# Wind-up walking robot eraser

**Who it is for**
- Children who use pencils, and the adults who buy them small gifts.
- Our customer is a stationery and gift chain that sells from open tubs at the till. Shoppers will wind it before they buy, so it must survive rough hands and walk at once, with nothing to charge or replace.

**What it is**
- A pencil eraser that looks like a classic tin robot. It is wound by a knob and walks on two feet.

**Goals**
- Walks at least 100 mm on a smooth desk from one full wind, without falling over.
- Rubs out pencil with the head, pressed with up to 10 N.
- The robot's face, chest and arms read clearly from arm's length.

**Limits**
- No more than 70 mm high, 60 mm wide with the knob and 45 mm deep, to fit the tub and a pencil case.
- No more than 55 g.

**Rough handling**
- The knob stays on under a 70 N pull.
- A twist of 60 N mm on the fully wound knob does no damage. Turning it the wrong way does no harm either.
- A foot withstands 50 N sideways.

**Environment and rules**
- Lives on desks, among eraser crumbs.
- Toy safety to EN 71-1 and ASTM F963 for ages 3 and up, and the legal limits on phthalates.

**Volume and cost**
- 300,000 a year.
- Factory cost of 0.80 euro at most, packed, for a shop price of about 4 euro.

**Open**
- Processes and suppliers.

The designer's answer:

## What the walk and the child ask for

The toy should weigh about 40 g, so one foot carries 0.4 N. Walking loads are tiny. Hands set the strength: 70 N on the knob, 60 N mm of twist, 50 N on a foot. Friction and the heel's landing set the spring: I allow 5 N mm at the first gear, an estimate to be tested.

## Design decisions

**1. One rubber skin over a closed motor.** A hard shell with an eraser set into its head would need two halves and an insert, and only the insert would erase. One soft moulding makes head, torso and arms, and all of it erases. It is TPE in a chalk-filled eraser grade, which avoids plasticised vinyl and its phthalate question. The colour is in the rubber and the relief in the mould, with no paint.

The head is hollow up to 53 mm, which saves mass and leaves 4.6 mm of rubber under the crown. Its walls offer over 400 mm², so 10 N of rubbing gives less than 0.03 MPa.

**2. All axes run across the robot.** An upright spring would need a crown gear to turn the legs' shaft. With every axis crosswise, plain spur gears do, and the cam shaft's ends drive the legs directly. The case is 11 mm wide: 1 floor, 5.1 gears, 0.8 partition, 3.2 spring, 0.9 floor. It is 22 mm deep and 24 mm high.

**3. Legs that lift as well as swing.** A leg on a fixed hinge swings but never lifts, so it drags. Here each leg has an eye on an eccentric with 1 mm throw, and a slot on a fixed peg 13 mm away. The foot rises 2 mm, and its stroke is 2 × 28.3 / 13 = 4.4 mm. The feet slip as they change over, so I count on 3.3 mm a step. The peg leans 12 degrees forward, so that the heel lands softly and the toe leaves early.

**4. Standing on one foot.** The legs stand 5.65 mm either side of the middle, so a plain foot would let the toy tip at every step. Two prongs on each foot reach 5.05 mm past the middle. The two feet's prongs lie 5.0 mm apart, face to face, and the feet move 4.4 mm against each other, so they pass by 0.6 mm, less play.

**5. Gearing for distance.** The first pair is 41:10. Each turn of the spring gives 4.1 × 2 × 3.3 = 27 mm, and about 4.65 usable turns give 125 mm. A 36:12 pair gives 92 mm from the same turns. Its higher torque would add part of a turn, which only brings it to about the 100 mm limit.

Two more pairs, 30:8 and 24:8, bring the total to 46 times. The module is 0.3.

**6. A spring that is its own stop.** Stainless 301 strip, 3 × 0.15 mm and about 515 mm long, lies in a 15.4 mm pocket. Winding ends when the coil closes solid. The strain is then 0.68%, or 1310 MPa in strip of the 1900 MPa grade. A slip clutch would protect the spring too, but costs another piece.

| Axis | Wound torque, before friction | Needed |
|---|---|---|
| Drive gear | 14.8 N mm | 5 |
| Cam shaft | 14.8 / 4.1 = 3.6 | 5 / 4.1 = 1.2 |
| Middle gear | 14.8 / 15.4 = 1.0 | friction only |
| Escape wheel | 14.8 / 46 = 0.3 | throws the fork |

With the coil closed at a radius of 5.6 mm, the twist of 60 N mm pulls the spring's post with 60 / 5.6 = 11 N, which bends it to about 40 MPa, under acetal's 65.

**7. Winding without walking.** A pawl with two springy arms sits inside the drive gear's face, so the clutch adds no width. The arms click past twelve catches while winding, and push end-on while running. At 60 N mm each carries 9.3 N on 0.69 mm², or 13 MPa, and would buckle near 16 N when its nylon is moist. If the knob is turned backward, a ramp lifts the spring's inner hook out of its notch, and it drops in again at the next winding.

**8. Pace.** Without a governor the spring would empty in a rush, and a friction brake would change with the grease. A six-toothed star throws a small fork to and fro about 155 times a second, and the fork's inertia holds the speed.

**9. The knob's pull.** The steel shaft has a 3.4 mm shoulder. It bears on the drive gear, whose hub bears on a boss of the case. The narrowest ring carries 70 N / 3.44 mm² = 20 MPa, which acetal bears. The case's 1 mm floor is too thin: clamped at a radius of 10 mm, it reaches about 70 MPa at the boss's edge, over acetal's 65.

**10. Materials that run together.** Gears alternate between acetal and PA6, so that no pair runs on its own kind. The middle gear's and fork's pivots and the drive gear's hub do run on the acetal case, but lightly loaded and greased. The case is acetal. All shafts turn straight in its walls or the partition with 0.08 mm of play, so there are no bought bearings. Legs are ABS.

## Making

- **Body:** injection moulded in a front and a back mould half, with a core from below. The soft rubber strips off the core's ribs, which form two recesses for the case's straps.
- **Case halves, partition, gears, escape wheel, cam shaft, fork, pawl, cams, knob:** injection moulded. Gate stubs need room, hence the 0.5 mm boss under the drive gear's hub.
- **Legs:** foot and leg in one moulding, parted at the inner face, with a slide for the hollow sole.
- **Winding shaft:** cold headed from 2 mm wire, knurled and nickel plated.
- **Mainspring:** formed on a coiler and stress relieved. Both hooks are bent over more than four thicknesses, so the strip can stay hard.
- **Bought in:** strip, wire and grease. There is no wiring.

## Assembly

1. Lay the gear case open side up. Drop in the middle gear, escape wheel, fork and cam shaft. Deep bearings keep the wheel and fork upright.
2. Press the pawl on the winding shaft, slip on the drive gear, and put them in.
3. Grease, then lower the partition. Its funnels catch pivots up to 0.7 mm off place.
4. Push the spring from a slit sleeve into its pocket, and snap on the spring case.
5. Grease and fit each leg, press on its cam, and head the cam shaft's ends and the pegs with heat. A 0.25 mm shim under each peg's head leaves the leg its play.
6. Press on the knob with the shaft's far end on an anvil. Wind and try the motor.
7. Push the body down over it. The shaft passes up a slit in the rubber.

The body pulls off again, but the staked motor is replaced whole.

## Check against the brief

- **Walk of 100 mm:** about 125 mm expected; to be tested.
- **No falls:** one foot supports the middle; to be tested.
- **Rubbing out at 10 N:** the rubber's stress is low; erasing is to be tested.
- **Look:** face, chest and arms are moulded in relief; to be judged on first mouldings.
- **Size:** met, at 59.7 high, 51.6 wide and about 36 mm deep with the feet at full stride, against 70, 60 and 45.
- **Mass of 55 g:** about 40 g estimated; to be weighed.
- **Knob pull of 70 N:** not shown. The shoulder and boss hold, but the case's floor must be thicker; the case's seat in the rubber and the knob's grip on its knurl are to be tested.
- **Twist of 60 N mm:** the post and the pawl's arms hold; the spring's hooks and the grip of knob and pawl on the shaft are to be tested.
- **Wrong-way turning:** to be tested. The pawl then drives the gears, whose teeth are to be worked out for 60 / 6.15 = 9.8 N.
- **Shoppers' winding:** the fatigue life of the spring at 1310 MPa and of the pawl's arms is to be worked out.
- **Foot, 50 N sideways:** missed. The 1.8 mm shin yields at about 45 MPa × 5.8 mm³ / 9.3 mm = 28 N. The 3 mm thigh must run down to the ankle, and the eye's rim must grow: beside the cam it has 5.2 mm³ for about 500 N mm.
- **Crumbs:** the case is closed but not sealed; to be tested.
- **Toy safety:** not met until the legs and the case's floor are stronger; the rest, with the rubber's phthalates, is to be tested.
- **Volume:** not shown. Every piece is moulded, headed or coiled, which suits 300,000, but mould cavities and assembly time are to be worked out.
- **Cost:** not costed; 17 pieces, assembly and packing must be priced against 0.80 euro. One-piece legs, no slip clutch, no screws and no paint serve it.

Three points stay open. The path may curve, and the feet's grip must then be evened out. The swinging heel lands a little early, so its sole needs a bevel. The prongs' tips clear the other foot by only 0.6 mm, and may graze it when all play is taken up, so the prongs must be shorter or the play less.

design.py (build123d, millimetres) builds the pieces and their assembly, and ends with product, the parts list, where each made piece names the folder of its shop programs. Its other words: bodies: what moves as one, the first standing still; joins: how the copies of a body hold; joints: a tree, each at 0 in the pose drawn; loops: pins that close a linkage; couples: gears, screws, belts and cables; followers: pushed along until they touch; springs: their two ends; order: each copy with the way it comes from, and how far; show: about six seconds of the product at work; along: threaded on before the wire is fixed; pushed: stays until it is moved on; limbs: a latch, tab or flap that bends as part of its piece; yearly: how many are made in a year; spec: the ratings, loads, sizes and flows of such a product; drives: what moves each axis; balances: it walks, flies, swims or balances.

FILE: design.py
"""Wind-up walking robot eraser: a rubber body pushed over a clockwork motor with two legs.

The robot faces -y, and its right side, with the knob, is -x. The motor's pieces are drawn with their axis as z,
which lies along the robot's x; their z = 0 is the robot's middle plane.
The mainspring is the only supply: there is no cell, board, sensor or cable.
"""
from math import acos, atan2, cos, degrees, pi, radians, sin, sqrt, tan

from build123d import *


def polar(radius, angle, centre=(0, 0)):
    return Vector(centre) + Vector(radius * cos(radians(angle)), radius * sin(radians(angle)))


def lean(length, angle):
    return length * tan(radians(angle))


UP = (Align.CENTER, Align.CENTER, Align.MIN)
DRAFT, FINE_DRAFT, LEAD_IN = 1.5, 0.6, 0.3
PRESS = 0.08  # interference on a diameter; a knurl or a staked head secures each such fit

# Body
BELLY_Z, SHOULDER_Z, CROWN_Z, TOP_Z = 11.3, 41.9, 57.6, 59.7
BELLY_W, SHOULDER_W, HEAD_W = 36, 38.8, 29.8
TORSO_D, HEAD_D = 28, 23
TORSO_R, SHOULDER_R, BELLY_R, CROWN_R, FACE_R = 6.5, 3.8, 1.8, 6.5, 3.5
CAP_D, CAP_R, PIP_D, PIP_H = 13.6, 1, 1.6, 0.2
EAR_D, EAR_X, EAR_Z, EAR_R = 6.6, 16, 47.3, 1.2
EYE_D, EYE_DEPTH, EYE_R, EYE_PITCH, EYE_Z, PUPIL_D, PUPIL_H = 6.2, 0.8, 0.3, 12.3, 48.7, 3.3, 1.3
MOUTH_W, MOUTH_TOP, MOUTH_DEPTH, TOOTH_DEPTH, MOUTH_TEETH = 15, 43.9, 1.1, 0.5, 3
DIAL_Z, RING_D, RING_BORE, RING_PITCH, RING_H, RING_DEPTH = 34.9, 5, 2, 13.6, 1, 1.8
BUTTON_D, BUTTON_PITCH = 2.8, 3.7
GRILLE_Z, SLOTS, SLOT_W, SLOT_H, SLOT_PITCH, SLOT_DEPTH = 25.8, 5, 2.3, 10.8, 4.35, 0.6
FRAME_W, FRAME_H, FRAME_PROUD = 4.5, 12.8, 0.4
BAR_Z, BAR_L, BAR_D, BEAD_D, BEAD_W, BEAD_PITCH = 16.9, 15.2, 2.8, 3.5, 1.7, 3.25
ARM_X, ARM_Z, ARM_D, ARM_R, BOSS_X, BOSS_D, BOSS_R = 20.9, 30.9, 13.8, 1.3, 22.1, 9.4, 1.8
HAND_X, HAND_Z, WRIST_Z, HAND_R = 21.5, 14, 20.9, 0.7
WRIST_W, HAND_W = 6, 8
GRIP, ROOM_W, ROOM_BACK = 0.2, 27, 7.4  # squeeze on the case at the mouth; room for the legs
LOFT_D, LOFT_Z, SKULL_W, SKULL_D, SKULL_Z = 11.5, 37, 17, 11, 53  # coring of shoulders and head
RECESS_W, RECESS_PLAY = 10, 0.2  # recesses that catch the case's straps
PASSAGE_D, SLIT_W = 3.4, 1.5  # way in for the winding shaft
PIVOT_ROOM = 2.6  # groove for the end of the fork's pivot

# Winding shaft and knob
WIND_Z, SHAFT_D = 22.6, 2
KNOB_D, KNOB_L, KNOB_END, KNOB_R, COLLAR_D, COLLAR_L = 6, 6.5, -29.5, 0.7, 4.5, 1.1
FLUTES, FLUTE_R, FLUTE_DEPTH = 24, 0.7, 0.08
SHAFT_START, SHAFT_END, END_D, STEP_L = -27.2, 5.9, 1.8, 0.2  # both ends are reduced, so that the knob's knurl passes the bearings
KNOB_MOUTH = KNOB_END + KNOB_L + COLLAR_L

# Motor case: its foot stands 0.9 below the belly, between the legs
CASE_W, CASE_D, CASE_H, CASE_R, CASE_DROP = 11, 22, 24, 4, 0.2
FLOOR, LID, PLATE = 1, 0.9, 0.8  # thickness of the gear case's floor, the spring case's floor and the partition
WALL, ROOT_R, SPRING_ROOM = 1, 0.4, 3.2
SIDE = CASE_W / 2
GEAR_FLOOR, SPRING_FLOOR = -SIDE + FLOOR, SIDE - LID
SPRING_RIM = SPRING_FLOOR - SPRING_ROOM
GEAR_RIM = SPRING_RIM - PLATE
PLAY, END_PLAY, PASSING = 0.08, 0.1, 0.25  # on a bearing's diameter; at each shoulder; on a hole that a shaft only passes
MOUTH, FUNNEL = 0.1, 0.4  # a bearing's chamfer where a shoulder runs on its face; where the partition is lowered over the pivots
PIN_D, PIN_PLAY, PIN_L, POST_D, PINS = 1.4, 0.04, 2.9, 3.4, [(-8.3, 9.1), (8.3, -9.8)]
LUG_W, LUG_H, LUG_L, LUG_Z, STRAP_T, STRAP_BAR, SNAP_DROP, SNAP_PLAY = 2, 0.45, 1.4, -3.6, 1.05, 1.1, 5.4, 0.15
STRAP_W = LUG_W + 2 * (SNAP_PLAY + STRAP_BAR)
# On the top, front and back wall: the place along the wall, and the wall's distance and turn
SNAPS = [(0, CASE_H / 2, 0), (-SNAP_DROP, CASE_D / 2, 90), (SNAP_DROP, CASE_D / 2, -90)]

# Gear train, with greased teeth and pivots: 4.1 times faster at the cams and 46 times at the escape wheel
MODULE, PRESSURE_ANGLE, DEDENDUM, BACKLASH = 0.3, 20, 1.4, 0.08  # the backlash comes off the wheels alone
WHEEL_FLARE, PINION_FLARE = 0.13, 0.04  # by which the teeth widen on each side toward their roots
DRIVE_TEETH, CAM_PINION, CAM_TEETH, MIDDLE_PINION, MIDDLE_TEETH, ESCAPE_PINION = 41, 10, 30, 8, 24, 8
SHIFT, STUB = 0.5, 0.1  # profile shift, and what the pinions' tips lose, in modules
MESH_IN = 0.05  # the bearings stand this much closer, as the teeth push the shafts apart: the contact ratio stays above 1.1 with all play taken up
TO_CAM, TO_MIDDLE, TO_ESCAPE, TO_FORK, FORK_REACH = 232, 348, 20, 53, 4
WIND_AT = Vector(0, 0)
CAM_AT = polar(MODULE * (DRIVE_TEETH + CAM_PINION) / 2 - MESH_IN, TO_CAM, WIND_AT)
MIDDLE_AT = polar(MODULE * (CAM_TEETH + MIDDLE_PINION) / 2 - MESH_IN, TO_MIDDLE, CAM_AT)
ESCAPE_AT = polar(MODULE * (MIDDLE_TEETH + ESCAPE_PINION) / 2 - MESH_IN, TO_ESCAPE, MIDDLE_AT)
FORK_AT = polar(FORK_REACH, TO_FORK, ESCAPE_AT)
LOW, HIGH = GEAR_FLOOR + END_PLAY, GEAR_RIM - END_PLAY
TIER_1, TIER_2, TIER_3 = (-4.3, -3.3), (-3, -1.9), (-1.6, HIGH)
PIVOT_D, ARBOR_D, CAM_SHAFT_D, CAM_HUB_D, DRIVE_HUB_D = 1.2, 1.8, 2.4, 3.2, 5
HOUSING_D, HOUSING_H, PIVOT_TOP = 2.6, 1.2, 2.2  # bosses that deepen the pivots' bearings
THRUST_D, GATE_ROOM = 3.2, 0.5  # the boss that the drive gear's hub runs on; room for the stub of a mould's gate
# Each small arbor's axis, and where its bearing in the gear case begins and ends. The deep ones hold escape wheel and fork
# upright until the partition is on; the middle gear stands on its broad wheel.
ARBORS = {"middle": (MIDDLE_AT, GEAR_FLOOR, -SIDE), "escape": (ESCAPE_AT, GEAR_FLOOR, -SIDE - HOUSING_H), "fork": (FORK_AT, GEAR_FLOOR + HOUSING_H, -SIDE)}

# One-way clutch: two straight arms push end-on into the corners of the catches
WEB, CATCHES, CATCH_TIP, CATCH_ROOT, CATCH_LAND = 0.8, 12, 4.4, 4.75, 6
PAWL_T, PAWL_TIP, PAWL_ROOT, PAWL_BACK = 0.6, 4.72, 1.9, 4.2  # the arm's root lies behind the middle, on a buttress
PAWL_AIM, PAWL_HEEL, PAWL_FOOT, PAWL_GIVE = 45, 140, 175, 6  # degrees: where nose and buttress's corners lie; how far the arm bends
PAWL_LINE = polar((CATCH_TIP + PAWL_TIP) / 2, PAWL_AIM).Y  # the arm's middle line meets the middle of the catch
PAWL_Z = TIER_3[0] + WEB + END_PLAY / 2
PAWL_H = HIGH - END_PLAY - PAWL_Z  # the arms stay clear of the partition when the hub bears on the spring case
# The winding shaft's shoulder: the pawl is pressed down to it, and it bears on the drive gear when the knob is pulled
STOP_D, STOP_Z, STOP_L = 3.4, TIER_3[0] + WEB, 0.7
SEAT_END = SPRING_RIM + 0.8  # of the knurl for the pawl

# Escapement: the star wheel throws the fork 9 degrees each way
STAR_TEETH, STAR_TIP, STAR_ROOT, STAR_LAND, STAR_FOOT = 6, 2.9, 1.8, 3, 20
PALLET_AT, PALLET_SPAN, PALLET_ANGLE, PALLET_L, PALLET_R = 2.35, 45, 40, 1.25, 0.2
YOKE_R, YOKE_T, TAIL_L, TAIL_D, TAIL_ANGLE, FORK_SWING = 3.7, 0.9, 6.8, 3.2, -128, 14

# Mainspring: 0.52 m of greased strip, EN 10151 1.4310+C1900, bear 1310 MPa and give 14.8 N mm when the coil has closed
# on the pawl's hub, which ends the winding. They give 6.6 N mm after four turns and 4 after five
STRIP_W, STRIP_T, STRIP_MODULUS, STRIP_STRAIN = 3, 0.15, 193000, 0.0068
HUB_D, NOTCH_AIM, NOTCH_FLOOR, NOTCH_FOOT, NOTCH_RAMP = 5, 270, 1.55, 25, 75
POCKET_D, POCKET_WALL, POCKET_AT = 15.4, 0.9, Vector(0, 1.9)  # it stands above the winding shaft, clear of the cam shaft
TAB_L, TAB_R, TAB_BEND, HOOK_R, HOOK_L, HOOK_PLAY = 0.25, 0.7, 100, 1, 3, 0.1
COIL_TURNS = 13  # evenly spaced
STRIP_Z = (SPRING_RIM + SPRING_FLOOR) / 2
SPRING_BACK = 2 * STRIP_STRAIN / STRIP_T  # the curvature by which the strip would open from its wound state
COIL_START, COIL_END = (HUB_D + STRIP_T) / 2, (POCKET_D - STRIP_T) / 2
COIL_PITCH = (COIL_END - POCKET_AT.Y - COIL_START) / (COIL_TURNS + 0.25)
# The radii of the half turns: the first two lead over from the hub's middle to the pocket's
COIL = [COIL_START + (k + 0.5) * COIL_PITCH / 2 + POCKET_AT.Y * (0.5 if k < 2 else 1) for k in range(2 * COIL_TURNS)]
HOOK_AT = POCKET_AT + Vector(-COIL_END - HOOK_R, COIL_PITCH / 4)
WOUND_TORQUE = STRIP_MODULUS * STRIP_W * STRIP_T**3 / 12 * SPRING_BACK / 1000  # N m


def wound_radius(length):
    """Where the strip lies in the closed coil, so far from its inner end."""
    return sqrt(COIL_START**2 + length * STRIP_T / pi)


# Legs and feet, with greased eyes, cams, slots and pegs: each cam lifts its foot 2 mm and swings the leg 4.4 degrees each way.
# A stroke of 4.4 mm gives a step of about 3.3, as the feet slip while they change over, and a full wind about 125 mm.
LEG_X, LEG_T = 5.65, 1.8
THIGH_T, THIGH_RAMP = 3, 1.5  # the leg is thicker above the knee, inside the body
THROW, CAM_D, FLANGE_D, FLANGE_T, FLAT = 1, 5.6, 7.4, 0.9, 0.8
CAM_HEAD_D, CAM_HEAD_H = 3.2, 0.6
GUIDE, GUIDE_AIM = 13, 102  # the peg stands high and forward, so that the heel lands softly and the toe leaves the floor early
PEG_D, PEG_HEAD_D, PEG_HEAD_H, LEG_PLAY = 2, 3.6, 0.9, 0.2
EYE_OD, STEM_W, GUIDE_SLOT_L, ANKLE, KNEE = 8.8, 4.4, 4.8, (1.5, 12.5), (-1.3, 9.5)
RELIEF_D = 3.6  # in the right leg's inner face
STEM_END = polar(GUIDE + THROW + 0.4, GUIDE_AIM)
SOLE = WIND_Z + CAM_AT.Y - polar(THROW, GUIDE_AIM).Y  # below the eye
TOE, HEEL = -7.5, 22.5  # from the eye
FOOT_W, HEEL_W, TOE_R, HEEL_R, RIM_W, RIM_H, RIM_R = 14.2, 12.2, 7.2, 8, 1.8, 1.5, 1.1
DOME_H, DOME_R, DOME_FALL, DOME_WALL = 6.7, 4.8, 2.5, 1.2
PRONG_L, PRONG_W, PRONG_R, SEAM_W, SEAM_H = 10.7, 2.2, 0.8, 0.2, 0.1
PRONG_STEP = 7.2  # the left prongs are set in by a stroke and a prong's width, so that they clear the right ones
RIGHT_PRONGS = (TOE + PRONG_W / 2, HEEL - PRONG_W / 2)
LEFT_PRONGS = (RIGHT_PRONGS[0] + PRONG_STEP, RIGHT_PRONGS[1] - PRONG_STEP)
LEG_OUT = LEG_X + THIGH_T + END_PLAY
PEG_AT = polar(GUIDE, GUIDE_AIM, CAM_AT)


def meshed(angle, teeth, mate_teeth, toward):
    """The angle of a gear that meshes with one at the given angle; toward is the direction from that one to it."""
    return toward + 180 + 180 / mate_teeth - (angle - toward) * teeth / mate_teeth


STRIDE = GUIDE_AIM
DRIVE_ANGLE = meshed(STRIDE, CAM_PINION, DRIVE_TEETH, TO_CAM + 180)
MIDDLE_ANGLE = meshed(STRIDE, CAM_TEETH, MIDDLE_PINION, TO_MIDDLE)
ESCAPE_ANGLE = meshed(MIDDLE_ANGLE, MIDDLE_TEETH, ESCAPE_PINION, TO_ESCAPE)
STAR_ANGLE = TO_FORK + 3 - ESCAPE_ANGLE  # on its pinion, so that a tooth rests on a pallet
PAWL_ANGLE = DRIVE_ANGLE - PAWL_AIM
TAB_AIM = (PAWL_ANGLE + NOTCH_AIM) % 360
# The strip from its inner end: a length, or the angle and radius of a bend, clockwise if negative. It first hugs the hub.
STRIP_PATH = [TAB_L, (-TAB_BEND, TAB_R), (90 - TAB_AIM, COIL_START), (-180, COIL_START), *[(-180, r) for r in COIL], (-90, COIL_END), (180, HOOK_R), HOOK_L]


def tab_point(aim, radius=TAB_R, length=TAB_L):
    """A point of the spring's inner hook, whose bend lies toward aim: so far from the bend's middle, and so far along its straight tab."""
    return polar(COIL_START - TAB_R, aim) + polar(radius, aim + TAB_BEND) + polar(length, aim + TAB_BEND + 90)


def side_plane(x, z):
    """A plane on the robot's left side that falls away toward the front by the mould's draft."""
    return Plane((x, 0, z), x_dir=polar(1, 90 - DRAFT), z_dir=polar(1, -DRAFT))


def side_relief():
    """The front half of the left ear, arm, shoulder boss and hand."""
    root = 4.5
    with BuildPart() as relief:
        # Arm: a round shoulder that narrows to the wrist
        with BuildSketch(side_plane(ARM_X, ARM_Z)):
            wrist = Vector(WRIST_W / 2, HAND_Z + 3 - ARM_Z)
            touch = degrees(acos(ARM_D / 2 / wrist.length) + atan2(wrist.Y, wrist.X))
            Circle(ARM_D / 2)
            Polygon(polar(ARM_D / 2, 180 - touch), (-wrist.X, wrist.Y), wrist, polar(ARM_D / 2, touch), align=None)
        extrude(amount=-root)
        fillet(relief.faces().sort_by(Axis.X)[-1].edges().sort_by(Axis.Z)[1:], ARM_R)
        # Shoulder boss and ear
        for x, z, d, radius in ((BOSS_X, ARM_Z, BOSS_D, BOSS_R), (EAR_X, EAR_Z, EAR_D, EAR_R)):
            with BuildPart() as disc:
                with BuildSketch(side_plane(x, z)):
                    Circle(d / 2)
                extrude(amount=-root)
                fillet(disc.faces().sort_by(Axis.X)[-1].edges(), radius)
        # Hand
        with BuildPart() as hand:
            with BuildSketch(Plane.XZ):
                with Locations((HAND_X - root / 2, (HAND_Z + WRIST_Z) / 2)):
                    RectangleRounded(root, WRIST_Z - HAND_Z, HAND_R + 0.2)
            extrude(amount=HAND_W / 2, taper=DRAFT)
            fillet(hand.faces().sort_by(Axis.Y)[0].edges(), HAND_R)
        split(bisect_by=Plane.XZ)
    return relief.part


def body_room():
    """The pocket that grips the motor, with the room for the legs and the coring above it."""
    ceiling = WIND_Z - CASE_DROP + CASE_H / 2
    back = (CASE_D - GRIP) / 2
    with BuildPart() as room:
        for w, end, radius in ((CASE_W, back, 0.5), (ROOM_W, ROOM_BACK, 1.5)):
            with BuildSketch(Plane.XY.offset(BELLY_Z)):
                with Locations((0, (end - back) / 2)):
                    RectangleRounded(w, end + back, radius)
            extrude(amount=ceiling - BELLY_Z, taper=FINE_DRAFT)
        for w, d, start, end in ((ROOM_W - 1, LOFT_D, ceiling, LOFT_Z), (SKULL_W, SKULL_D, LOFT_Z, SKULL_Z)):
            with BuildSketch(Plane.XY.offset(start)):
                RectangleRounded(w, d, 2)
            extrude(amount=end - start, taper=DRAFT)
        fillet(room.faces().sort_by(Axis.Z)[-1].edges(), 1.4)
        # A groove keeps the rubber off the end of the fork's pivot
        groove = WIND_Z + FORK_AT.Y + PIVOT_ROOM / 2 - BELLY_Z
        with Locations((-SIDE, FORK_AT.X, BELLY_Z)):
            Cone(PIVOT_ROOM / 2 + lean(groove, FINE_DRAFT), PIVOT_ROOM / 2, groove, align=UP)
        # The rubber rides over the front and back straps on a lead-in, and closes under them
        inner, deep, ramp = back - STRAP_T, CASE_D / 2 + STRAP_T + RECESS_PLAY / 2, 2 * STRAP_T
        low, high = (WIND_Z - CASE_DROP - SNAP_DROP + way * (STRAP_W / 2 + RECESS_PLAY) for way in (-1, 1))
        with BuildSketch(Plane.YZ):
            Polygon((inner, BELLY_Z), (back + STRAP_T, BELLY_Z), (inner, BELLY_Z + ramp), align=None)
            Polygon((inner, low - RECESS_PLAY), (deep, low), (deep, high), (inner, high + ramp), align=None)
            mirror(about=Plane.YZ)
        extrude(amount=RECESS_W / 2, both=True)
    return room.part


def make_body():
    chest, face = Plane.XZ.offset(TORSO_D / 2), Plane.XZ.offset(HEAD_D / 2)
    with BuildPart() as body:
        # Torso, front half
        with BuildSketch(Plane.XZ):
            Polygon((-BELLY_W / 2, BELLY_Z), (BELLY_W / 2, BELLY_Z), (SHOULDER_W / 2, SHOULDER_Z), (-SHOULDER_W / 2, SHOULDER_Z), align=None)
        extrude(amount=TORSO_D / 2, taper=FINE_DRAFT)
        fillet(body.faces().sort_by(Axis.Y)[0].edges().sort_by(Axis.Z)[1:3], TORSO_R)
        for end, radius in ((-1, SHOULDER_R), (0, BELLY_R)):
            fillet([e for e in body.faces().sort_by(Axis.Z)[end].edges() if e.center().Y < -1], radius)
        # Head, front half
        with BuildPart() as head:
            with BuildSketch(Plane.XZ):
                with Locations((0, SHOULDER_Z - SHOULDER_R)):
                    outline = Rectangle(HEAD_W, CROWN_Z - SHOULDER_Z + SHOULDER_R, align=(Align.CENTER, Align.MIN))
                fillet(outline.vertices().group_by(Axis.Y)[-1], CROWN_R)
            extrude(amount=HEAD_D / 2, taper=DRAFT)
            fillet(head.faces().sort_by(Axis.Y)[0].edges().sort_by(Axis.Z)[1:], FACE_R)
        # Ears and arms, then the back
        relief = side_relief()
        add([relief, relief.mirror(Plane.YZ)])
        mirror(about=Plane.XZ)
        # Cap with its gate pip
        with BuildSketch(Plane.XZ) as cap:
            Polygon((0, CROWN_Z - 1), (CAP_D / 2, CROWN_Z - 1), (CAP_D / 2, TOP_Z - 0.4), (0, TOP_Z - PIP_H), align=None)
            fillet(cap.vertices().group_by(Axis.X)[-1].sort_by(Axis.Y)[-1], CAP_R)
        revolve(axis=Axis.Z)
        with Locations((0, 0, TOP_Z - 2 * PIP_H)):
            Cone(PIP_D / 2 + PIP_H, PIP_D / 2 - PIP_H, 2 * PIP_H, align=UP)
        # Eyes
        with BuildSketch(face):
            with Locations((-EYE_PITCH / 2, EYE_Z), (EYE_PITCH / 2, EYE_Z)):
                Circle(EYE_D / 2)
        extrude(amount=-EYE_DEPTH, taper=8, mode=Mode.SUBTRACT)
        fillet(body.edges(Select.LAST).group_by(Axis.Y)[0], EYE_R)
        pupil_r = (PUPIL_D**2 / 4 + PUPIL_H**2) / (2 * PUPIL_H)
        with Locations(face.offset(PUPIL_H - EYE_DEPTH - pupil_r)):
            with Locations((-EYE_PITCH / 2, EYE_Z), (EYE_PITCH / 2, EYE_Z)):
                Sphere(pupil_r, rotation=(90, 0, -90))
        # Mouth: the gaps lie deeper than the teeth between them
        cell = MOUTH_W / (2 * MOUTH_TEETH + 1)
        mouth = face.shift_origin((0, -HEAD_D / 2, (MOUTH_TOP + SHOULDER_Z) / 2 - 0.1))
        with BuildSketch(mouth):
            Rectangle(MOUTH_W, MOUTH_TOP - SHOULDER_Z + 0.2)
        extrude(amount=-TOOTH_DEPTH, mode=Mode.SUBTRACT)
        with BuildSketch(mouth):
            with GridLocations(2 * cell, 0, MOUTH_TEETH + 1, 1):
                Rectangle(cell, MOUTH_TOP - SHOULDER_Z + 0.2)
        extrude(amount=-MOUTH_DEPTH, mode=Mode.SUBTRACT)
        # Chest rings and buttons
        dials = chest.shift_origin((0, -TORSO_D / 2, DIAL_Z))
        for d, pitch, radius in ((RING_D, RING_PITCH, 0.4), (BUTTON_D, BUTTON_PITCH, 0.95)):
            with BuildPart() as studs:
                with BuildSketch(dials):
                    with GridLocations(pitch, 0, 2, 1):
                        Circle(d / 2)
                extrude(amount=RING_H)
                fillet(studs.edges().group_by(Axis.Y)[0], radius)
        with BuildSketch(dials.offset(RING_H)):
            with GridLocations(RING_PITCH, 0, 2, 1):
                Circle(RING_BORE / 2)
        extrude(amount=-RING_DEPTH, taper=DRAFT, mode=Mode.SUBTRACT)
        # Grille: each blind slot lies in a raised frame
        grille = chest.shift_origin((0, -TORSO_D / 2, GRILLE_Z))
        with BuildPart(mode=Mode.PRIVATE) as frame:
            with BuildSketch():
                RectangleRounded(FRAME_W, FRAME_H, 1.2)
            extrude(amount=FRAME_PROUD)
            fillet(frame.edges().group_by(Axis.Z)[-1], FRAME_PROUD - 0.03)
        with Locations(grille):
            with GridLocations(SLOT_PITCH, 0, SLOTS, 1):
                add(frame.part)
        with BuildSketch(grille.offset(FRAME_PROUD)):
            with GridLocations(SLOT_PITCH, 0, SLOTS, 1):
                RectangleRounded(SLOT_W + 0.1, SLOT_H + 0.1, 0.45)
        extrude(amount=-FRAME_PROUD - SLOT_DEPTH, taper=5, mode=Mode.SUBTRACT)
        # Ribbed bar with ball ends
        with BuildSketch(Plane((0, -TORSO_D / 2 + 0.1, BAR_Z), x_dir=(1, 0, 0), z_dir=(0, 0, 1))):
            Rectangle(4 * BEAD_PITCH, BAR_D)
            with GridLocations(BEAD_PITCH, 0, 3, 1):
                SlotOverall(BEAD_D, BEAD_W, rotation=90)
            with GridLocations(4 * BEAD_PITCH, 0, 2, 1):
                Ellipse(BAR_L / 2 - 2 * BEAD_PITCH, BEAD_D / 2)
            split(bisect_by=Plane.XZ, keep=Keep.BOTTOM)
        revolve(axis=Axis((0, -TORSO_D / 2 + 0.1, BAR_Z), (1, 0, 0)))
        # Pocket, and the slit by which the winding shaft reaches its passage
        add(body_room(), mode=Mode.SUBTRACT)
        with BuildSketch(Plane.YZ):
            with Locations((0, WIND_Z)):
                Circle(PASSAGE_D / 2)
                Rectangle(SLIT_W, WIND_Z, align=(Align.CENTER, Align.MAX))
        extrude(amount=-BOSS_X - 1, mode=Mode.SUBTRACT)
    return body.part


def make_knob():
    with BuildPart() as knob:
        # Grip, with fine flutes and rounded ends
        with BuildSketch(Plane.XZ) as half:
            Polygon((0, 0), (KNOB_D / 2 - lean(KNOB_L, FINE_DRAFT), 0), (KNOB_D / 2, KNOB_L), (0, KNOB_L), align=None)
            fillet(half.vertices().sort_by(Axis.X)[-2:], KNOB_R)
        revolve(axis=Axis.Z)
        with PolarLocations(KNOB_D / 2 - FLUTE_DEPTH + FLUTE_R, FLUTES):
            with Locations(Location((0, 0, KNOB_L / 2), (0, FINE_DRAFT, 0))):
                Cylinder(FLUTE_R, KNOB_L, mode=Mode.SUBTRACT)
        # Collar
        with BuildSketch(Plane.XY.offset(KNOB_L)):
            Circle(COLLAR_D / 2)
        extrude(amount=COLLAR_L, taper=DRAFT)
        fillet(knob.edges().group_by(Axis.Z)[-1], LEAD_IN)
        # Bore: the shaft's knurl bites into it, and its end stops on the floor
        with Locations((0, 0, KNOB_L + COLLAR_L)):
            CounterSinkHole((END_D - PRESS) / 2, SHAFT_D / 2 + LEAD_IN, KNOB_MOUTH - SHAFT_START, 90)
    return knob.part


def shaft_profile():
    """The winding shaft's radii and heights, from the knob's end over the shoulder to the journal in the spring case."""
    end, shank = END_D / 2, SHAFT_D / 2
    knob_side = [(0, SHAFT_START), (end - LEAD_IN, SHAFT_START), (end, SHAFT_START + LEAD_IN), (end, KNOB_MOUTH - STEP_L), (shank, KNOB_MOUTH)]
    spring_side = [(shank, SEAT_END - STEP_L), (end, SEAT_END), (end, SHAFT_END - LEAD_IN), (end - LEAD_IN, SHAFT_END), (0, SHAFT_END)]
    shoulder = [(shank, STOP_Z), (STOP_D / 2, STOP_Z), (STOP_D / 2, STOP_Z + STOP_L), (shank, STOP_Z + STOP_L)]
    return knob_side + shoulder + spring_side


def make_winding_shaft():
    with BuildPart() as shaft:
        with BuildSketch(Plane.XZ):
            Polygon(*shaft_profile(), align=None)
        revolve(axis=Axis.Z)
    return shaft.part


def shoe_outline(inset):
    """The foot from above, less an inset on all but its inner side. It narrows toward the heel."""
    toe, heel = TOE + inset, HEEL - inset
    with BuildSketch() as plan:
        Polygon((-1, toe - lean(1, 1)), (FOOT_W - inset, toe + lean(FOOT_W, 1)), (HEEL_W - inset, heel - lean(HEEL_W, 1)), (-1, heel + lean(1, 1)), align=None)
        fillet(plan.vertices().sort_by_distance((FOOT_W, TOE))[0], TOE_R - inset)
        fillet(plan.vertices().sort_by_distance((HEEL_W, HEEL))[0], HEEL_R - inset)
    return plan.sketch


def dome(inset):
    """The foot's dome, or with an inset its hollow. The top falls toward the heel and the outer side."""
    with BuildPart() as shape:
        extrude(Plane.XY.offset(-SOLE) * shoe_outline(RIM_W + inset), amount=DOME_H + 2, taper=1)
        split(bisect_by=Plane((0, 0, DOME_H - SOLE - inset), z_dir=(lean(1, DRAFT), lean(1, DOME_FALL), 1)), keep=Keep.BOTTOM)
        fillet(shape.faces().sort_by(Axis.Z)[-1].edges().sort_by(Axis.X)[1:], DOME_R - inset)
        split(bisect_by=Plane.YZ.offset(inset))
    return shape.part


def make_leg(prongs):
    """A left leg: x = 0 is its inner face, and the origin the middle of its eye."""
    with BuildPart() as leg:
        # Rim and dome
        extrude(Plane.XY.offset(-SOLE) * shoe_outline(0), amount=RIM_H)
        for end, radius in ((-1, RIM_R), (0, LEAD_IN)):
            fillet(leg.faces().sort_by(Axis.Z)[end].edges().sort_by(Axis.X)[1:], radius)
        split(bisect_by=Plane.YZ)
        add(dome(0))
        # Shin, and the thigh with the eye for the cam and the slot for the peg
        ankle, knee = DOME_H - DOME_WALL - SOLE, BELLY_Z - 2 * THROW - SOLE
        with BuildPart():
            with BuildSketch(Plane.YZ):
                Circle(EYE_OD / 2)
                Polygon(polar(EYE_OD / 2, 200), (KNEE[0], knee), (ANKLE[0], DOME_H - SOLE), (ANKLE[0], ankle), (ANKLE[1], ankle), (KNEE[1], knee), polar(EYE_OD / 2, 35), align=None)
                SlotCenterPoint(STEM_END / 2, STEM_END, STEM_W)
                with Locations(polar(GUIDE, GUIDE_AIM)):
                    SlotOverall(GUIDE_SLOT_L, PEG_D + LEG_PLAY, rotation=GUIDE_AIM, mode=Mode.SUBTRACT)
            extrude(amount=THIGH_T)
            with BuildSketch(Plane.XZ):
                Polygon((LEG_T, ankle), (THIGH_T, ankle), (THIGH_T, knee + THIGH_RAMP), (LEG_T, knee), align=None)
            extrude(amount=HEEL, both=True, mode=Mode.SUBTRACT)
            with Locations(Plane.YZ.offset(THIGH_T)):
                CounterSinkHole((CAM_D + LEG_PLAY) / 2, (CAM_D + LEG_PLAY) / 2 + LEAD_IN, THIGH_T, 90)
        # Hollow sole
        add(dome(DOME_WALL), mode=Mode.SUBTRACT)
        # Prongs: they reach past the middle, so that one foot alone carries the robot
        for y in prongs:
            with BuildPart() as prong:
                for x in (0, PRONG_L):
                    with BuildSketch(Plane((-x, y, -SOLE), x_dir=(0, 1, 0), z_dir=(1, 0, 0))) as section:
                        Rectangle(PRONG_W - 2 * lean(x, FINE_DRAFT), RIM_H - lean(x, FINE_DRAFT), align=(Align.CENTER, Align.MIN))
                        fillet(section.vertices().group_by(Axis.Y)[-1], PRONG_R)
                loft(ruled=True)
                fillet(prong.faces().sort_by(Axis.X)[0].edges().sort_by(Axis.Z)[1:], PRONG_R - 0.1)
            # The mould's parting leaves a fine seam across each prong's root
            with BuildSketch(Plane((0, y, -SOLE), x_dir=(0, 1, 0), z_dir=(1, 0, 0))) as seam:
                Rectangle(PRONG_W + 2 * SEAM_H, RIM_H + SEAM_H, align=(Align.CENTER, Align.MIN))
                fillet(seam.vertices().group_by(Axis.Y)[-1], PRONG_R + SEAM_H)
            extrude(amount=-SEAM_W)
    return leg.part


def make_left_leg():
    return make_leg(LEFT_PRONGS)


def pivot_relief():
    """The room that the right leg leaves for the gate's stub on the middle gear's pivot, all through its stride."""
    with BuildPart() as relief:
        with Locations(Plane.YZ):
            with Locations(MIDDLE_AT - CAM_AT):
                Cone(RELIEF_D / 2 + GATE_ROOM, RELIEF_D / 2, GATE_ROOM, align=UP)
    return relief.part


def make_right_leg():
    with BuildPart() as leg:
        add(make_leg(RIGHT_PRONGS))
        add(pivot_relief(), mode=Mode.SUBTRACT)
    return mirror(leg.part, about=Plane.YZ)


# The motor


def rod(d, start, end, at=(0, 0), mode=Mode.ADD):
    """Adds a cylinder along z to the part in hand."""
    with Locations((*tuple(at)[:2], min(start, end))):
        Cylinder(d / 2, abs(end - start), align=UP, mode=mode)


def layer(sketch, start, end, taper=0, mode=Mode.ADD):
    """Extrudes a sketch between two heights in the part in hand."""
    extrude(Plane.XY.offset(start) * sketch, amount=abs(end - start), dir=(0, 0, end - start), taper=taper, mode=mode)


def bore(d, at, face, end, mouth=LEAD_IN):
    """Cuts a hole along z in the part in hand, with a lead-in on the face that the shaft enters."""
    with Locations(Plane((*tuple(at)[:2], face), z_dir=(0, 0, face - end))):
        CounterSinkHole(d / 2, d / 2 + mouth, abs(end - face), 90)


def gear_outline(teeth, pinion=False):
    """An involute spur gear with a tooth along +x."""
    shift, stub, thinning, flare = (SHIFT, STUB, 0, PINION_FLARE) if pinion else (-SHIFT, 0, BACKLASH, WHEEL_FLARE)
    pitch, angle = MODULE * teeth / 2, radians(PRESSURE_ANGLE)
    base, tip, root = pitch * cos(angle), pitch + MODULE * (1 + shift - stub), pitch - MODULE * (DEDENDUM - shift)
    at_pitch = 90 / teeth + degrees((MODULE * shift * tan(angle) - thinning / 2) / pitch)

    def half_tooth(r):
        roll = acos(min(base / r, 1))
        return at_pitch + degrees(tan(angle) - angle - tan(roll) + roll)

    radii = [base + (tip - base) * share for share in (0, 0.15, 0.4, 0.7, 1)]
    foot = half_tooth(base) + degrees(flare / root)
    with BuildSketch() as gear:
        with BuildLine():
            for k in range(teeth):
                middle = 360 * k / teeth
                for side in (-1, 1):
                    flank = [polar(r, middle + side * half_tooth(r)) for r in radii]
                    Spline(flank)
                    TangentArc(flank[0], polar(root, middle + side * foot), tangent=-flank[0])
                CenterArc((0, 0), tip, middle - half_tooth(tip), 2 * half_tooth(tip))
                CenterArc((0, 0), root, middle + foot, 360 / teeth - 2 * foot)
        make_face()
    return gear.sketch


def pivoted_arbor(part, name):
    """Adds an arbor with a chamfered pivot at each end. Its shoulder runs on the gear case, and its upper tip in the partition."""
    _, face, end = ARBORS[name]
    rod(ARBOR_D, face + END_PLAY, TIER_2[1])
    rod(PIVOT_D, end + END_PLAY, PIVOT_TOP)
    ends = part.edges().group_by(Axis.Z)
    chamfer(ends[0] + ends[-1], LEAD_IN)


def make_drive_gear():
    with BuildPart() as gear:
        layer(gear_outline(DRIVE_TEETH), *TIER_3)
        rod(DRIVE_HUB_D, LOW + GATE_ROOM, TIER_3[0])
        # Ring of catches in its face: the pawl pushes their steep sides clockwise
        catch = ((CATCH_TIP, 0), (CATCH_ROOT, 0), (CATCH_ROOT, CATCH_LAND))
        with BuildSketch(Plane.XY.offset(STOP_Z)):
            Polygon(*[polar(r, 360 * k / CATCHES + turn) for k in range(CATCHES) for r, turn in catch], align=None)
        extrude(amount=HIGH - STOP_Z, mode=Mode.SUBTRACT)
        bore(SHAFT_D + PLAY, WIND_AT, STOP_Z, LOW)
    return gear.part


def make_pawl():
    """The mainspring's hub, with two springy arms, which bend 0.5 mm to click past the catches while the knob is wound."""
    with BuildSketch() as arm:
        # A straight strut with its nose cut to the catch
        with Locations((-PAWL_ROOT, PAWL_LINE)):
            Rectangle(2 * PAWL_TIP, PAWL_T, align=(Align.MIN, Align.CENTER))
        Circle(PAWL_TIP, mode=Mode.INTERSECT)
        split(bisect_by=Plane((0, 0, 0), z_dir=polar(1, PAWL_AIM + 90)))
        # A buttress carries its push into the hub
        back = PAWL_LINE + PAWL_T / 2
        Polygon((-PAWL_ROOT, 0), (-PAWL_ROOT, back), (-sqrt(PAWL_BACK**2 - back**2), back), polar(PAWL_BACK, PAWL_HEEL), polar(HUB_D / 2, PAWL_FOOT), align=None)
    with BuildPart() as pawl:
        rod(HUB_D, PAWL_Z, SPRING_FLOOR - END_PLAY)
        chamfer(pawl.edges().group_by(Axis.Z)[-1], LEAD_IN)
        with BuildSketch(Plane.XY.offset(PAWL_Z)):
            with PolarLocations(0, 2):
                add(arm.sketch)
        extrude(amount=PAWL_H)
        # Notch for the spring's inner hook: a round nose pulls the hook, and a ramp lifts it out when the knob is turned backward
        nose, reach = TAB_R - STRIP_T / 2, TAB_L + END_PLAY
        foot = tab_point(NOTCH_AIM, nose, reach)
        ramp = [polar(NOTCH_FLOOR + (HUB_D / 2 - NOTCH_FLOOR) * share**2, NOTCH_AIM + NOTCH_FOOT + NOTCH_RAMP * share) for share in (0.2, 0.6, 1.05)]
        with BuildSketch(Plane.XY.offset(SPRING_RIM)):
            with BuildLine():
                CenterArc(polar(COIL_START - TAB_R, NOTCH_AIM), nose, NOTCH_AIM, TAB_BEND)
                Polyline(tab_point(NOTCH_AIM, nose, 0), foot, ramp[0])
                ThreePointArc(*ramp)
                Polyline(ramp[-1], polar(HUB_D, NOTCH_AIM + NOTCH_RAMP), polar(HUB_D, NOTCH_AIM), polar(HUB_D / 2, NOTCH_AIM))
            make_face()
        extrude(amount=SPRING_ROOM, mode=Mode.SUBTRACT)
        rod(STOP_D + PASSING, PAWL_Z, STOP_Z + STOP_L, mode=Mode.SUBTRACT)
        bore(SHAFT_D - PRESS, WIND_AT, STOP_Z + STOP_L, SEAT_END)
        rod(END_D + PIN_PLAY, SEAT_END, SPRING_FLOOR, mode=Mode.SUBTRACT)
    return pawl.part


def make_cam_shaft(headed=True):
    end = LEG_OUT + FLANGE_T
    with BuildPart() as shaft:
        rod(CAM_SHAFT_D, -LEG_X, LEG_X)
        rod(CAM_HUB_D, LOW, TIER_2[0])
        layer(gear_outline(CAM_TEETH), *TIER_2)
        layer(gear_outline(CAM_PINION, pinion=True), TIER_2[1], HIGH)
        # Opposite flats set the cams half a turn apart. Each end is upset hot into a head once its cam is on.
        for side in (1, -1):
            with BuildSketch(Plane.XY.offset(side * LEG_X)) as seat:
                Circle(CAM_SHAFT_D / 2)
                split(bisect_by=Plane((-side * FLAT, 0, 0), z_dir=(side, 0, 0)))
            upset = 0 if headed else CAM_HEAD_H * pi * CAM_HEAD_D**2 / 4 / seat.sketch.area
            extrude(amount=side * (end + upset - LEG_X))
            if headed:
                rod(CAM_HEAD_D, side * end, side * (end + CAM_HEAD_H))
        chamfer(shaft.edges().group_by(Axis.Z)[0] + shaft.edges().group_by(Axis.Z)[-1], LEAD_IN / 2 if headed else LEAD_IN)
    return shaft.part


def make_middle_gear():
    with BuildPart() as gear:
        pivoted_arbor(gear, "middle")
        layer(gear_outline(MIDDLE_TEETH), *TIER_1)
        layer(gear_outline(MIDDLE_PINION, pinion=True), TIER_1[1], TIER_2[1])
    return gear.part


def make_escape_wheel():
    with BuildPart() as wheel:
        pivoted_arbor(wheel, "escape")
        layer(gear_outline(ESCAPE_PINION, pinion=True), TIER_1[0], TIER_2[0])
        tooth = ((STAR_ROOT, -STAR_FOOT), (STAR_TIP, -STAR_LAND), (STAR_TIP, STAR_LAND), (STAR_ROOT, STAR_FOOT))
        with BuildSketch(Plane.XY.offset(TIER_2[0])):
            Polygon(*[polar(r, STAR_ANGLE + 360 * k / STAR_TEETH + turn) for k in range(STAR_TEETH) for r, turn in tooth], align=None)
        extrude(amount=TIER_2[1] - TIER_2[0])
    return wheel.part


def make_fork():
    """The escape wheel lies along +x. The tail's inertia sets the pace."""
    wheel = Vector(FORK_REACH, 0)
    with BuildPart() as fork:
        pivoted_arbor(fork, "fork")
        with BuildSketch(Plane.XY.offset(TIER_2[0])) as plan:
            # Yoke with a wedge-shaped pallet at each end
            outward = 180 - PALLET_SPAN
            tip = polar(PALLET_AT, outward, wheel)
            heel, knee = polar(PALLET_L, outward - PALLET_ANGLE, tip), polar(PALLET_L, outward + PALLET_ANGLE, tip)
            Polygon(tip, heel, polar(YOKE_R + YOKE_T / 2, outward + 8, wheel), (-YOKE_T, 0), (YOKE_T / 2, 0), knee, align=None)
            fillet(plan.vertices().sort_by_distance(tip)[0], PALLET_R)
            mirror(about=Plane.XZ)
            # Tail
            SlotCenterPoint(polar(TAIL_L / 2, TAIL_ANGLE), polar(TAIL_L, TAIL_ANGLE), ARBOR_D - 0.2)
            with Locations(polar(TAIL_L, TAIL_ANGLE)):
                Circle(TAIL_D / 2)
        extrude(amount=TIER_2[1] - TIER_2[0])
    return fork.part


def make_cam():
    """The eccentric's middle lies along +x, and its flange keeps the leg on."""
    with BuildPart() as cam:
        rod(CAM_D, LEG_X, LEG_OUT, (THROW, 0))
        chamfer(cam.edges().group_by(Axis.Z)[0], LEAD_IN)
        rod(FLANGE_D, LEG_OUT, LEG_OUT + FLANGE_T, (THROW, 0))
        # The bore has a lead-in all round but at its flat, which stops on the shaft's shoulder
        with BuildPart(mode=Mode.SUBTRACT):
            radius = (CAM_SHAFT_D - PRESS) / 2
            rod(2 * radius, LEG_X, LEG_OUT + FLANGE_T)
            with Locations((0, 0, LEG_X)):
                Cone(radius + LEAD_IN, radius, LEAD_IN, align=UP)
            split(bisect_by=Plane.YZ.offset(PRESS / 2 - FLAT))
    return cam.part


def make_mainspring():
    """Drawn run down, and left hard throughout.

    Its inner hook lies in the notch of the pawl's hub, and its outer one round the partition's post, where the case's wall keeps it shut.
    """
    start, way = tab_point(TAB_AIM), polar(1, TAB_AIM + TAB_BEND - 90)
    with BuildLine() as path:
        at, heading = start, way
        for move in STRIP_PATH:
            run = JernArc(at, heading, move[1], move[0]) if isinstance(move, tuple) else Line(at, at + heading * move)
            at, heading = run @ 1, run % 1
    with BuildPart() as spring:
        with BuildSketch(Plane(start + Vector(0, 0, STRIP_Z), x_dir=(0, 0, 1), z_dir=way)):
            Rectangle(STRIP_W, STRIP_T)
        sweep(path=Pos(0, 0, STRIP_Z) * path.wire())
    return spring.part


def case_outline(inset=0):
    with BuildSketch() as outline:
        with Locations((0, -CASE_DROP)):
            RectangleRounded(CASE_D - 2 * inset, CASE_H - 2 * inset, CASE_R - inset)
    return outline.sketch


def snap_places():
    """The three snaps on the case's outline, with y pointing outward."""
    return [Location((0, -CASE_DROP), turn) * Location((x, y)) for x, y, turn in SNAPS]


def case_half(rim, floor, way, headed):
    """Adds a tray that is open at the rim, with the leg's peg on its outside."""
    layer(case_outline(), rim, way * SIDE, FINE_DRAFT)
    with BuildPart() as chamber:
        layer(case_outline(WALL), rim, floor, FINE_DRAFT)
        fillet(chamber.faces().sort_by(Axis((0, 0, 0), (0, 0, way)))[-1].edges(), ROOT_R)
    add(chamber.part, mode=Mode.SUBTRACT)
    with Locations(*[Plane((x, y, rim), z_dir=(0, 0, way)) for x, y in PINS]):
        Cone(POST_D / 2, POST_D / 2 + lean(abs(floor - rim), FINE_DRAFT), abs(floor - rim), align=UP)
    # A peg guides the leg. Once the leg is on, its end is upset hot into a head, which holds the leg upright against the case.
    with BuildPart() as peg:
        upset = 0 if headed else PEG_HEAD_H * (PEG_HEAD_D / PEG_D) ** 2
        rod(PEG_D, way * SIDE, way * (LEG_OUT + upset), PEG_AT)
        if headed:
            rod(PEG_HEAD_D, way * LEG_OUT, way * (LEG_OUT + PEG_HEAD_H), PEG_AT)
        chamfer(peg.edges().sort_by(Axis((0, 0, 0), (0, 0, way)))[-1], LEAD_IN / 2 if headed else LEAD_IN)
    add(peg.part)


def make_gear_case(headed=True):
    with BuildPart() as case:
        case_half(GEAR_RIM, GEAR_FLOOR, -1, headed)
        # Bearings: the shafts' ends carry the lead-ins
        for at, face, end in ARBORS.values():
            rod(HOUSING_D, face, end, at)
            bore(PIVOT_D + PLAY, at, face, end, MOUTH)
        bore(CAM_SHAFT_D + PLAY, CAM_AT, GEAR_FLOOR, -SIDE, MOUTH)
        # The drive gear's hub runs on a boss, and the stub of its gate passes outside this
        rod(THRUST_D, GEAR_FLOOR, GEAR_FLOOR + GATE_ROOM)
        bore(SHAFT_D + PLAY, WIND_AT, GEAR_FLOOR + GATE_ROOM, -SIDE, MOUTH)
        # Pins that locate the partition and the spring case
        for at in PINS:
            rod(PIN_D, GEAR_RIM, GEAR_RIM + PIN_L, at)
        chamfer(case.edges().group_by(Axis.Z)[-1], LEAD_IN)
        # Ramped lugs for the spring case's straps
        for place in snap_places():
            with BuildSketch(place * Plane.YZ.location):
                Polygon((-WALL / 2, LUG_Z), (LUG_H, LUG_Z), (LUG_H, LUG_Z + 0.4), (-0.1, LUG_Z + LUG_L), (-WALL / 2, LUG_Z + LUG_L), align=None)
            extrude(amount=LUG_W / 2, both=True)
    return case.part


def make_partition():
    with BuildPart() as partition:
        layer(case_outline(), GEAR_RIM, SPRING_RIM)
        # The spring's pocket, with a lead-in, a gap at the cam shaft, and a gate for the strip
        with BuildPart() as pocket:
            inner, outer, top = POCKET_D / 2, POCKET_D / 2 + POCKET_WALL, SPRING_RIM + STRIP_W
            with BuildSketch(Plane.XZ.offset(-POCKET_AT.Y)):
                Polygon((inner, SPRING_RIM), (outer, SPRING_RIM), (outer - lean(STRIP_W, DRAFT), top), (inner + LEAD_IN, top), (inner, top - 2 * LEAD_IN), align=None)
            revolve(axis=Axis(POCKET_AT, (0, 0, 1)))
            with BuildSketch(Plane.XY.offset(SPRING_RIM)):
                with Locations(Plane(CAM_AT, x_dir=CAM_AT - POCKET_AT)):
                    Rectangle(2 * CAM_SHAFT_D, CAM_SHAFT_D + 2 * FUNNEL)
                with Locations(HOOK_AT):
                    Rectangle(4 * HOOK_R, 2 * HOOK_R, align=(Align.CENTER, Align.MIN))
            extrude(amount=STRIP_W, mode=Mode.SUBTRACT)
        # Post for the spring's outer hook, on the end of the wall
        with BuildPart() as post:
            rod(2 * (HOOK_R - HOOK_PLAY) - STRIP_T, SPRING_RIM, top, HOOK_AT + Vector(0, HOOK_PLAY))
            chamfer(post.edges().group_by(Axis.Z)[-1], LEAD_IN)
        # Blind bearings, whose funnels catch a pivot that stands 0.7 off its place
        for at, _, _ in ARBORS.values():
            with BuildSketch(Plane.XY.offset(SPRING_RIM)):
                with Locations(at):
                    Circle(HOUSING_D / 2)
                with Locations(POCKET_AT):
                    Circle(inner + POCKET_WALL / 2, mode=Mode.SUBTRACT)
            extrude(amount=PIVOT_TOP + END_PLAY + PLATE - SPRING_RIM)
            bore(PIVOT_D + PLAY, at, GEAR_RIM, PIVOT_TOP + END_PLAY, FUNNEL)
        for d, at in ((HUB_D + PASSING, WIND_AT), (CAM_SHAFT_D + PASSING, CAM_AT), *[(PIN_D + PIN_PLAY, pin) for pin in PINS]):
            bore(d, at, GEAR_RIM, SPRING_RIM)
    return partition.part


def strap_window():
    """The opening of a strap, in which the lug lies, with room for it to latch."""
    with BuildPart() as window:
        with BuildSketch(Plane.XY.offset(LUG_Z - END_PLAY)):
            Rectangle(LUG_W + 2 * SNAP_PLAY, 4 * STRAP_T)
        extrude(amount=SIDE - LUG_Z, taper=-FINE_DRAFT)
    return window.part


def make_spring_case(headed=True):
    # A strap reaches past the partition and snaps over a lug of the gear case
    with BuildPart() as strap:
        for inner, end in ((0, LUG_Z - END_PLAY - STRAP_BAR), (-WALL / 2, SPRING_FLOOR)):
            with BuildSketch(Plane.XY.offset(SPRING_RIM)):
                with Locations((0, (inner + STRAP_T) / 2)):
                    Rectangle(STRAP_W, STRAP_T - inner)
            extrude(amount=end - SPRING_RIM, taper=FINE_DRAFT)
        add(strap_window(), mode=Mode.SUBTRACT)
    with BuildPart() as case:
        case_half(SPRING_RIM, SPRING_FLOOR, 1, headed)
        # The winding shaft runs right through, so that an anvil can back it while the knob is pressed on
        for d, at in ((END_D, WIND_AT), (CAM_SHAFT_D, CAM_AT)):
            bore(d + PLAY, at, SPRING_FLOOR, SIDE, MOUTH)
        for at in PINS:
            bore(PIN_D + PIN_PLAY, at, SPRING_RIM, SPRING_FLOOR)
        with Locations(*snap_places()):
            add(strap.part)
    return case.part


def on_axis(at, angle=0, x=0):
    """The place of a motor piece whose axis passes through a point of the case."""
    return Location(Plane.YZ) * Location((at.X, WIND_Z + at.Y, x), (0, 0, angle))


def spot(at, x=0):
    """A point of the case in the robot's frame."""
    return [x, at.X, WIND_Z + at.Y]


def eye(side):
    return polar(side * THROW, STRIDE, CAM_AT)


def leg_place(side):
    stem = PEG_AT - eye(side)
    return Location(spot(eye(side), side * LEG_X), (degrees(atan2(stem.Y, stem.X)) - GUIDE_AIM, 0, 0))

if __name__ == "__main__":
    cam = make_cam()
    assembly = Compound(children=[
        Location() * make_body(),  # Body-1
        on_axis(WIND_AT, 0, KNOB_END) * make_knob(),  # Knob-1
        leg_place(1) * make_left_leg(),  # Left leg-1
        leg_place(-1) * make_right_leg(),  # Right leg-1
        on_axis(WIND_AT) * make_gear_case(),  # Gear case-1
        on_axis(WIND_AT) * make_partition(),  # Partition-1
        on_axis(WIND_AT) * make_spring_case(),  # Spring case-1
        on_axis(WIND_AT) * make_mainspring(),  # Mainspring-1
        on_axis(WIND_AT) * make_winding_shaft(),  # Winding shaft-1
        on_axis(WIND_AT, PAWL_ANGLE) * make_pawl(),  # Pawl-1
        on_axis(WIND_AT, DRIVE_ANGLE) * make_drive_gear(),  # Drive gear-1
        on_axis(CAM_AT, STRIDE) * make_cam_shaft(),  # Cam shaft-1
        on_axis(CAM_AT, STRIDE) * cam,  # Cam-1
        on_axis(CAM_AT, STRIDE) * Rot(0, 180, 0) * cam,  # Cam-2
        on_axis(MIDDLE_AT, MIDDLE_ANGLE) * make_middle_gear(),  # Middle gear-1
        on_axis(ESCAPE_AT, ESCAPE_ANGLE) * make_escape_wheel(),  # Escape wheel-1
        on_axis(FORK_AT, TO_FORK + 180) * make_fork(),  # Fork-1
    ])

ACROSS, RIGHT, LEFT = [1, 0, 0], [-1, 0, 0], [1, 0, 0]
STEP_UP = DRIVE_TEETH / CAM_PINION * CAM_TEETH / MIDDLE_PINION * MIDDLE_TEETH / ESCAPE_PINION
RUN_SPEED, SHOW_WIND = 200, 720  # degrees a second at the drive gear, half wound; degrees at the knob, of six turns from slack
# N m: the walk's peak at heel strike, with the friction of greased cams, pegs and teeth; what fingers put on the knob once the coil has closed
STALL_TORQUE, HAND_TORQUE = 0.005, 0.06
KNOB_PULL = 70  # N, the tension test for toys
ACETAL, NYLON = ("acetal (POM)", "white plastic"), ("PA6", "white plastic")
MADE_OF = {
    "Body": ("TPE", "#f6962f rubber"),  # a chalk-filled eraser grade, 1.4 times as dense as the plain one
    "Knob": ACETAL, "Left leg": ("ABS", "black plastic"), "Right leg": ("ABS", "black plastic"),
    "Gear case": ACETAL, "Partition": ACETAL, "Spring case": ACETAL,
    "Mainspring": ("stainless spring steel 301", "stainless steel"), "Winding shaft": ("cold-heading steel C10C", "nickel"),
    "Pawl": NYLON, "Drive gear": ACETAL, "Cam shaft": NYLON, "Cam": ACETAL, "Middle gear": ACETAL, "Escape wheel": NYLON, "Fork": ACETAL,
}
TRAITS = {"Mainspring": {"flexible": True}, "Cam shaft": {"set": True}, "Gear case": {"set": True}, "Spring case": {"set": True}}


def hinge(name, on, moves, at, x=0, **more):
    return {"name": name, "type": "hinge", "on": on, "moves": moves, "at": spot(at, x), "axis": ACROSS, **more}


def pawl_arm(name, side):
    corners = [(-side * (PAWL_ROOT - END_PLAY), side * (HUB_D + PASSING) / 2, PAWL_Z - 1), (side * CATCH_ROOT, side * CATCH_ROOT, HIGH)]
    box = [[pick(pair) for pair in zip(*corners)] for pick in (min, max)]
    root = (Vector(END_PLAY - PAWL_ROOT, PAWL_LINE) * side).rotate(Axis.Z, PAWL_ANGLE)
    return {"name": name, "of": "Pawl-1", "box": box, "at": spot(root, PAWL_Z + PAWL_H / 2), "axis": ACROSS, "range": [-PAWL_GIVE, 0]}


product = {
    "name": "Wind-up walking robot eraser",
    "yearly": 300000,
    "pieces": {name: {"folder": name.lower().replace(" ", "_"), "material": material, "finish": finish, **TRAITS.get(name, {})} for name, (material, finish) in MADE_OF.items()},
    "bodies": {
        # The mainspring's inner end turns with the winder, and its coil closes and opens
        "frame": ["Gear case-1", "Partition-1", "Spring case-1", "Mainspring-1", "Body-1"],
        "winder": ["Winding shaft-1", "Pawl-1", "Knob-1"],
        "drive gear": ["Drive gear-1"],
        "cam shaft": ["Cam shaft-1", "Cam-1", "Cam-2"],
        "middle gear": ["Middle gear-1"],
        "escape wheel": ["Escape wheel-1"],
        "fork": ["Fork-1"],
        "left leg": ["Left leg-1"],
        "right leg": ["Right leg-1"],
    },
    "joins": [
        ["Spring case-1", "Gear case-1", "snap"],
        ["Body-1", "Gear case-1", "snap"],
        ["Body-1", "Spring case-1", "snap"],
        ["Pawl-1", "Winding shaft-1", "press"],
        ["Knob-1", "Winding shaft-1", "press"],
        *[[cam, "Cam shaft-1", how] for cam in ("Cam-1", "Cam-2") for how in ("press", "stake")],
    ],
    "joints": [
        hinge("run", "frame", "drive gear", WIND_AT),
        hinge("wind", "drive gear", "winder", WIND_AT),  # one way only, and no further than the coil closes
        hinge("cams", "frame", "cam shaft", CAM_AT),
        hinge("middle", "frame", "middle gear", MIDDLE_AT),
        hinge("escape", "frame", "escape wheel", ESCAPE_AT),
        hinge("fork", "frame", "fork", FORK_AT, range=[-FORK_SWING, FORK_SWING]),
        hinge("left hip", "cam shaft", "left leg", eye(1), LEG_X + LEG_T / 2),
        hinge("right hip", "cam shaft", "right leg", eye(-1), -LEG_X - LEG_T / 2),
    ],
    "loops": [
        {"between": [leg, "frame"], "type": "slot", "at": spot(PEG_AT, side * (LEG_X + LEG_T / 2)), "axis": ACROSS, "along": [0, *tuple((PEG_AT - eye(side)).normalized())[:2]]}
        for leg, side in (("left leg", 1), ("right leg", -1))
    ],
    "couples": [
        {"follows": "middle", "drive": "escape", "ratio": -ESCAPE_PINION / MIDDLE_TEETH, "between": ["Middle gear-1", "Escape wheel-1"]},
        {"follows": "cams", "drive": "middle", "ratio": -MIDDLE_PINION / CAM_TEETH, "between": ["Cam shaft-1", "Middle gear-1"]},
        {"follows": "run", "drive": "cams", "ratio": -CAM_PINION / DRIVE_TEETH, "between": ["Drive gear-1", "Cam shaft-1"]},
    ],
    "limbs": [pawl_arm("first arm", 1), pawl_arm("second arm", -1)],
    "followers": [
        {"joint": "fork", "between": ["Fork-1", "Escape wheel-1"], "pushed": True},
        *[{"joint": arm, "between": [arm, "Drive gear-1"], "toward": 1} for arm in ("first arm", "second arm")],
    ],
    "springs": [{"copy": "Mainspring-1", "from": ["frame", spot(HOOK_AT + Vector(-HOOK_R, -HOOK_L), STRIP_Z)], "to": ["winder", spot(tab_point(TAB_AIM), STRIP_Z)]}],
    "order": [
        {"put": ["Gear case-1"]},
        *[{"put": [copy], "from": LEFT, "travel": 20} for copy in ("Middle gear-1", "Escape wheel-1", "Fork-1", "Cam shaft-1")],
        {"group": "clutch", "steps": [
            {"put": ["Winding shaft-1"]},
            {"put": ["Pawl-1"], "from": LEFT, "travel": 10},
            {"put": ["Drive gear-1"], "from": RIGHT, "travel": 30},
        ]},
        {"put": ["@clutch"], "from": LEFT, "travel": 40},
        # Teeth and pivots are greased. The mainspring is pushed into its pocket out of a slit sleeve that stands on the pocket's wall.
        *[{"put": [copy], "from": LEFT, "travel": 15} for copy in ("Partition-1", "Mainspring-1", "Spring case-1")],
        # Each leg's eye and slot are greased before it goes on
        {"put": ["Left leg-1"], "from": LEFT, "travel": 20},
        {"put": ["Cam-1"], "from": LEFT, "travel": 10},
        {"put": ["Right leg-1"], "from": RIGHT, "travel": 35},
        {"put": ["Cam-2"], "from": RIGHT, "travel": 25},
        # Both ends of the cam shaft are heat staked, and so are both pegs, each over a forked 0.25 shim that is then drawn out and leaves the leg its play.
        # The knob is pressed on while the shaft's bare far end stands on an anvil.
        {"put": ["Knob-1"], "from": RIGHT, "travel": 10},
        {"put": ["Body-1"], "from": [0, 0, 1], "travel": 30},
    ],
    "show": [
        {"move": {"wind": SHOW_WIND}, "seconds": 2},
        {"move": {"escape": SHOW_WIND * STEP_UP}, "seconds": SHOW_WIND / RUN_SPEED, "steady": True},
    ],
    # Rated: the mean of a run; peak: fully wound. The motor is the mainspring, between the partition's post and the pawl's hub
    "drives": [{"joint": "run", "by": ["Mainspring-1", "Drive gear-1"], "rated": (STALL_TORQUE + WOUND_TORQUE) / 2, "peak": WOUND_TORQUE, "speed": RUN_SPEED}],
    "balances": True,
    "spec": {
        "grams": 40,
        "size": [51.5, None, 60],
        "loads": [
            {"on": "Body-1", "newtons": 10, "way": [0, 0, -1]},
            {"on": "Knob-1", "newtons": KNOB_PULL, "way": RIGHT},
            {"joint": "wind", "newton_metres": HAND_TORQUE},
        ],
    },
}
